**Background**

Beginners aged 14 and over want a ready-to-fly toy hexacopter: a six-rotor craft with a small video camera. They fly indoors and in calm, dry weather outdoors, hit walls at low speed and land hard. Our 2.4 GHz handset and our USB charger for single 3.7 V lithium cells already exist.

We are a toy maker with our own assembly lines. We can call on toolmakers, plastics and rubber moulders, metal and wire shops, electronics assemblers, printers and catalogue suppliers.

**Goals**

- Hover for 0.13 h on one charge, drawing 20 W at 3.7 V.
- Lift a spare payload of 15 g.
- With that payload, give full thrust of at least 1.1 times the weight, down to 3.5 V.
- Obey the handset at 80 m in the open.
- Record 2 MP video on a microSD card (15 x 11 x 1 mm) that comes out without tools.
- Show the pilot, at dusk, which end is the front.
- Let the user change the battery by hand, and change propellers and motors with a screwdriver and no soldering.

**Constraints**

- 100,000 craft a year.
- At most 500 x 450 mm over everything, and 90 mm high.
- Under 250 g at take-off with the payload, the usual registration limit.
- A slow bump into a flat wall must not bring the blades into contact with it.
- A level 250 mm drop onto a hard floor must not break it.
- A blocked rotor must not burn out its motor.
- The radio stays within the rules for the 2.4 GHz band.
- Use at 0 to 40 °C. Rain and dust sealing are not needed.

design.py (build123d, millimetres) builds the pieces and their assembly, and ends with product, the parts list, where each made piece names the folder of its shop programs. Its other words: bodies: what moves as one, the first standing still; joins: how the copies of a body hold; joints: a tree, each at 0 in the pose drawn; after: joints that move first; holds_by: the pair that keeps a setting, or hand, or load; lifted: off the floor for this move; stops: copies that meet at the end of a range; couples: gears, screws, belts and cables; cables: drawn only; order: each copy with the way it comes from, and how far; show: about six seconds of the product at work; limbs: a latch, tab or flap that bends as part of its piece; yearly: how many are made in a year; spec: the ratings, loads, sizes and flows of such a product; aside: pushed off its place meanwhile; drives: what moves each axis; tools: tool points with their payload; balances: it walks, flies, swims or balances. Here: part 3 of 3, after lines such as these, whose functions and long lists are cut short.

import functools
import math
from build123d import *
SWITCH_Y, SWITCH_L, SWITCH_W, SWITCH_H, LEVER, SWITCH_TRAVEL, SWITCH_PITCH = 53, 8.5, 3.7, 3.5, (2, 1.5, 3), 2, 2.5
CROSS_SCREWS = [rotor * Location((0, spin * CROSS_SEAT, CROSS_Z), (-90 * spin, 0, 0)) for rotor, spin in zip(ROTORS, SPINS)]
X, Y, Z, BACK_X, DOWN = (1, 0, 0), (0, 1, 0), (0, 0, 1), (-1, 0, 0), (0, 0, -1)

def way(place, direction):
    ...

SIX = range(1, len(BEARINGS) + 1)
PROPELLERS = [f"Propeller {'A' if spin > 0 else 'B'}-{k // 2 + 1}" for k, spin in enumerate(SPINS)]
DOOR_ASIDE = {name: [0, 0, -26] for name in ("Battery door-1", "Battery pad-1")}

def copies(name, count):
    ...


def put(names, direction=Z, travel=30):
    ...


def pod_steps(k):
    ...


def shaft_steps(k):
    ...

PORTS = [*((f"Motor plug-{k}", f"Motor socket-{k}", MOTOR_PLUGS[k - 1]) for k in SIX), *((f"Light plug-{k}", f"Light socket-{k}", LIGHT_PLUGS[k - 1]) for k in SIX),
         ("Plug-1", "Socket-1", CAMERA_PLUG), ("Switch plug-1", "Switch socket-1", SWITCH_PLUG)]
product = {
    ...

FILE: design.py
    "order": [
        {"put": ["Lower shell-1"]},
        {"group": "door", "steps": [{"put": ["Battery door-1"]}, put("Battery pad-1", Z, 12)]},
        put("@door"),
        put(["Switch body-1", "Switch lever-1"]),
        put("Battery box-1"),
        put(copies("Box screw", 2), DOWN, 10),
        put(copies("Blue lens", 4) + copies("Red lens", 2), Z, 10),
        put(copies("Light strip", 6), Z, 10),
        put(copies("Strip screw", 6), Z, 10),
        *[step for k in SIX for step in pod_steps(k)],
        {"group": "controller", "steps": [
            {"put": ["Main board-1"]},
            put([socket for _, socket, _ in PORTS], Z, 10),
            put("Antenna-1", Z, 10),
            put(copies("Grommet", 4), Z, 10),
        ]},
        put("@controller"),
        put(copies("Board screw", 4), Z, 10),
        put("Camera top-1", DOWN, 10),
        put(copies("Camera screw", 2), DOWN, 12),
        put(["Lens module-1", "Video board-1"], DOWN, 12),
        put("Camera bottom-1", DOWN, 12),
        put(copies("Case screw", 2), DOWN, 15),
        *[put(name, way(place, X), 7) for name, _, place in PORTS],
        {"group": "top", "steps": [{"put": ["Upper shell-1"]}, put("Canopy-1", Z, 10), put(copies("Canopy screw", 2), DOWN, 20)]},
        put("@top", Z, 40),
        # The upper shell now traps the carriers. The craft lies on its back from here to the legs, so the geared shafts drop in and stay.
        put(copies("Shell screw", 12), DOWN, 12),
        *[step for k in SIX for step in shaft_steps(k)],
        put(copies("Gear cover", 6), DOWN, 10),
        put(copies("Cover screw", 18), DOWN, 10),
        put(copies("Leg", 4), DOWN, 10),
        put(copies("Leg screw", 4), DOWN, 10),
        put(copies("Guard", 6), Z, 10),
        put(copies("Guard screw", 6), Z, 10),
        put(PROPELLERS, Z, 15),
        *[put(f"Propeller screw-{k}", way(CROSS_SCREWS[k - 1], Z), 8) for k in SIX],
        {"group": "power plug", "steps": [{"put": ["Battery socket-1"]}, put("Battery plug-1", X, 8)]},
        {**put("Battery-1", DOWN, 14), "aside": DOOR_ASIDE},
        {**put("@power plug", DOWN, 14), "aside": DOOR_ASIDE},
    ],
    "show": [
        {"move": {"switch": SWITCH_TRAVEL}, "seconds": 0.5},
        {"light": True, "seconds": 0.5},
        {"move": {f"rotor {k}": 360 for k in SIX}, "seconds": 1.5},
        {"move": {f"rotor {k}": 3600 for k in SIX}, "seconds": 3.5, "steady": True},
    ],
    "spec": {"grams": 165, "volts": 3.7, "watts": 20, "run_hours": 0.13},
}
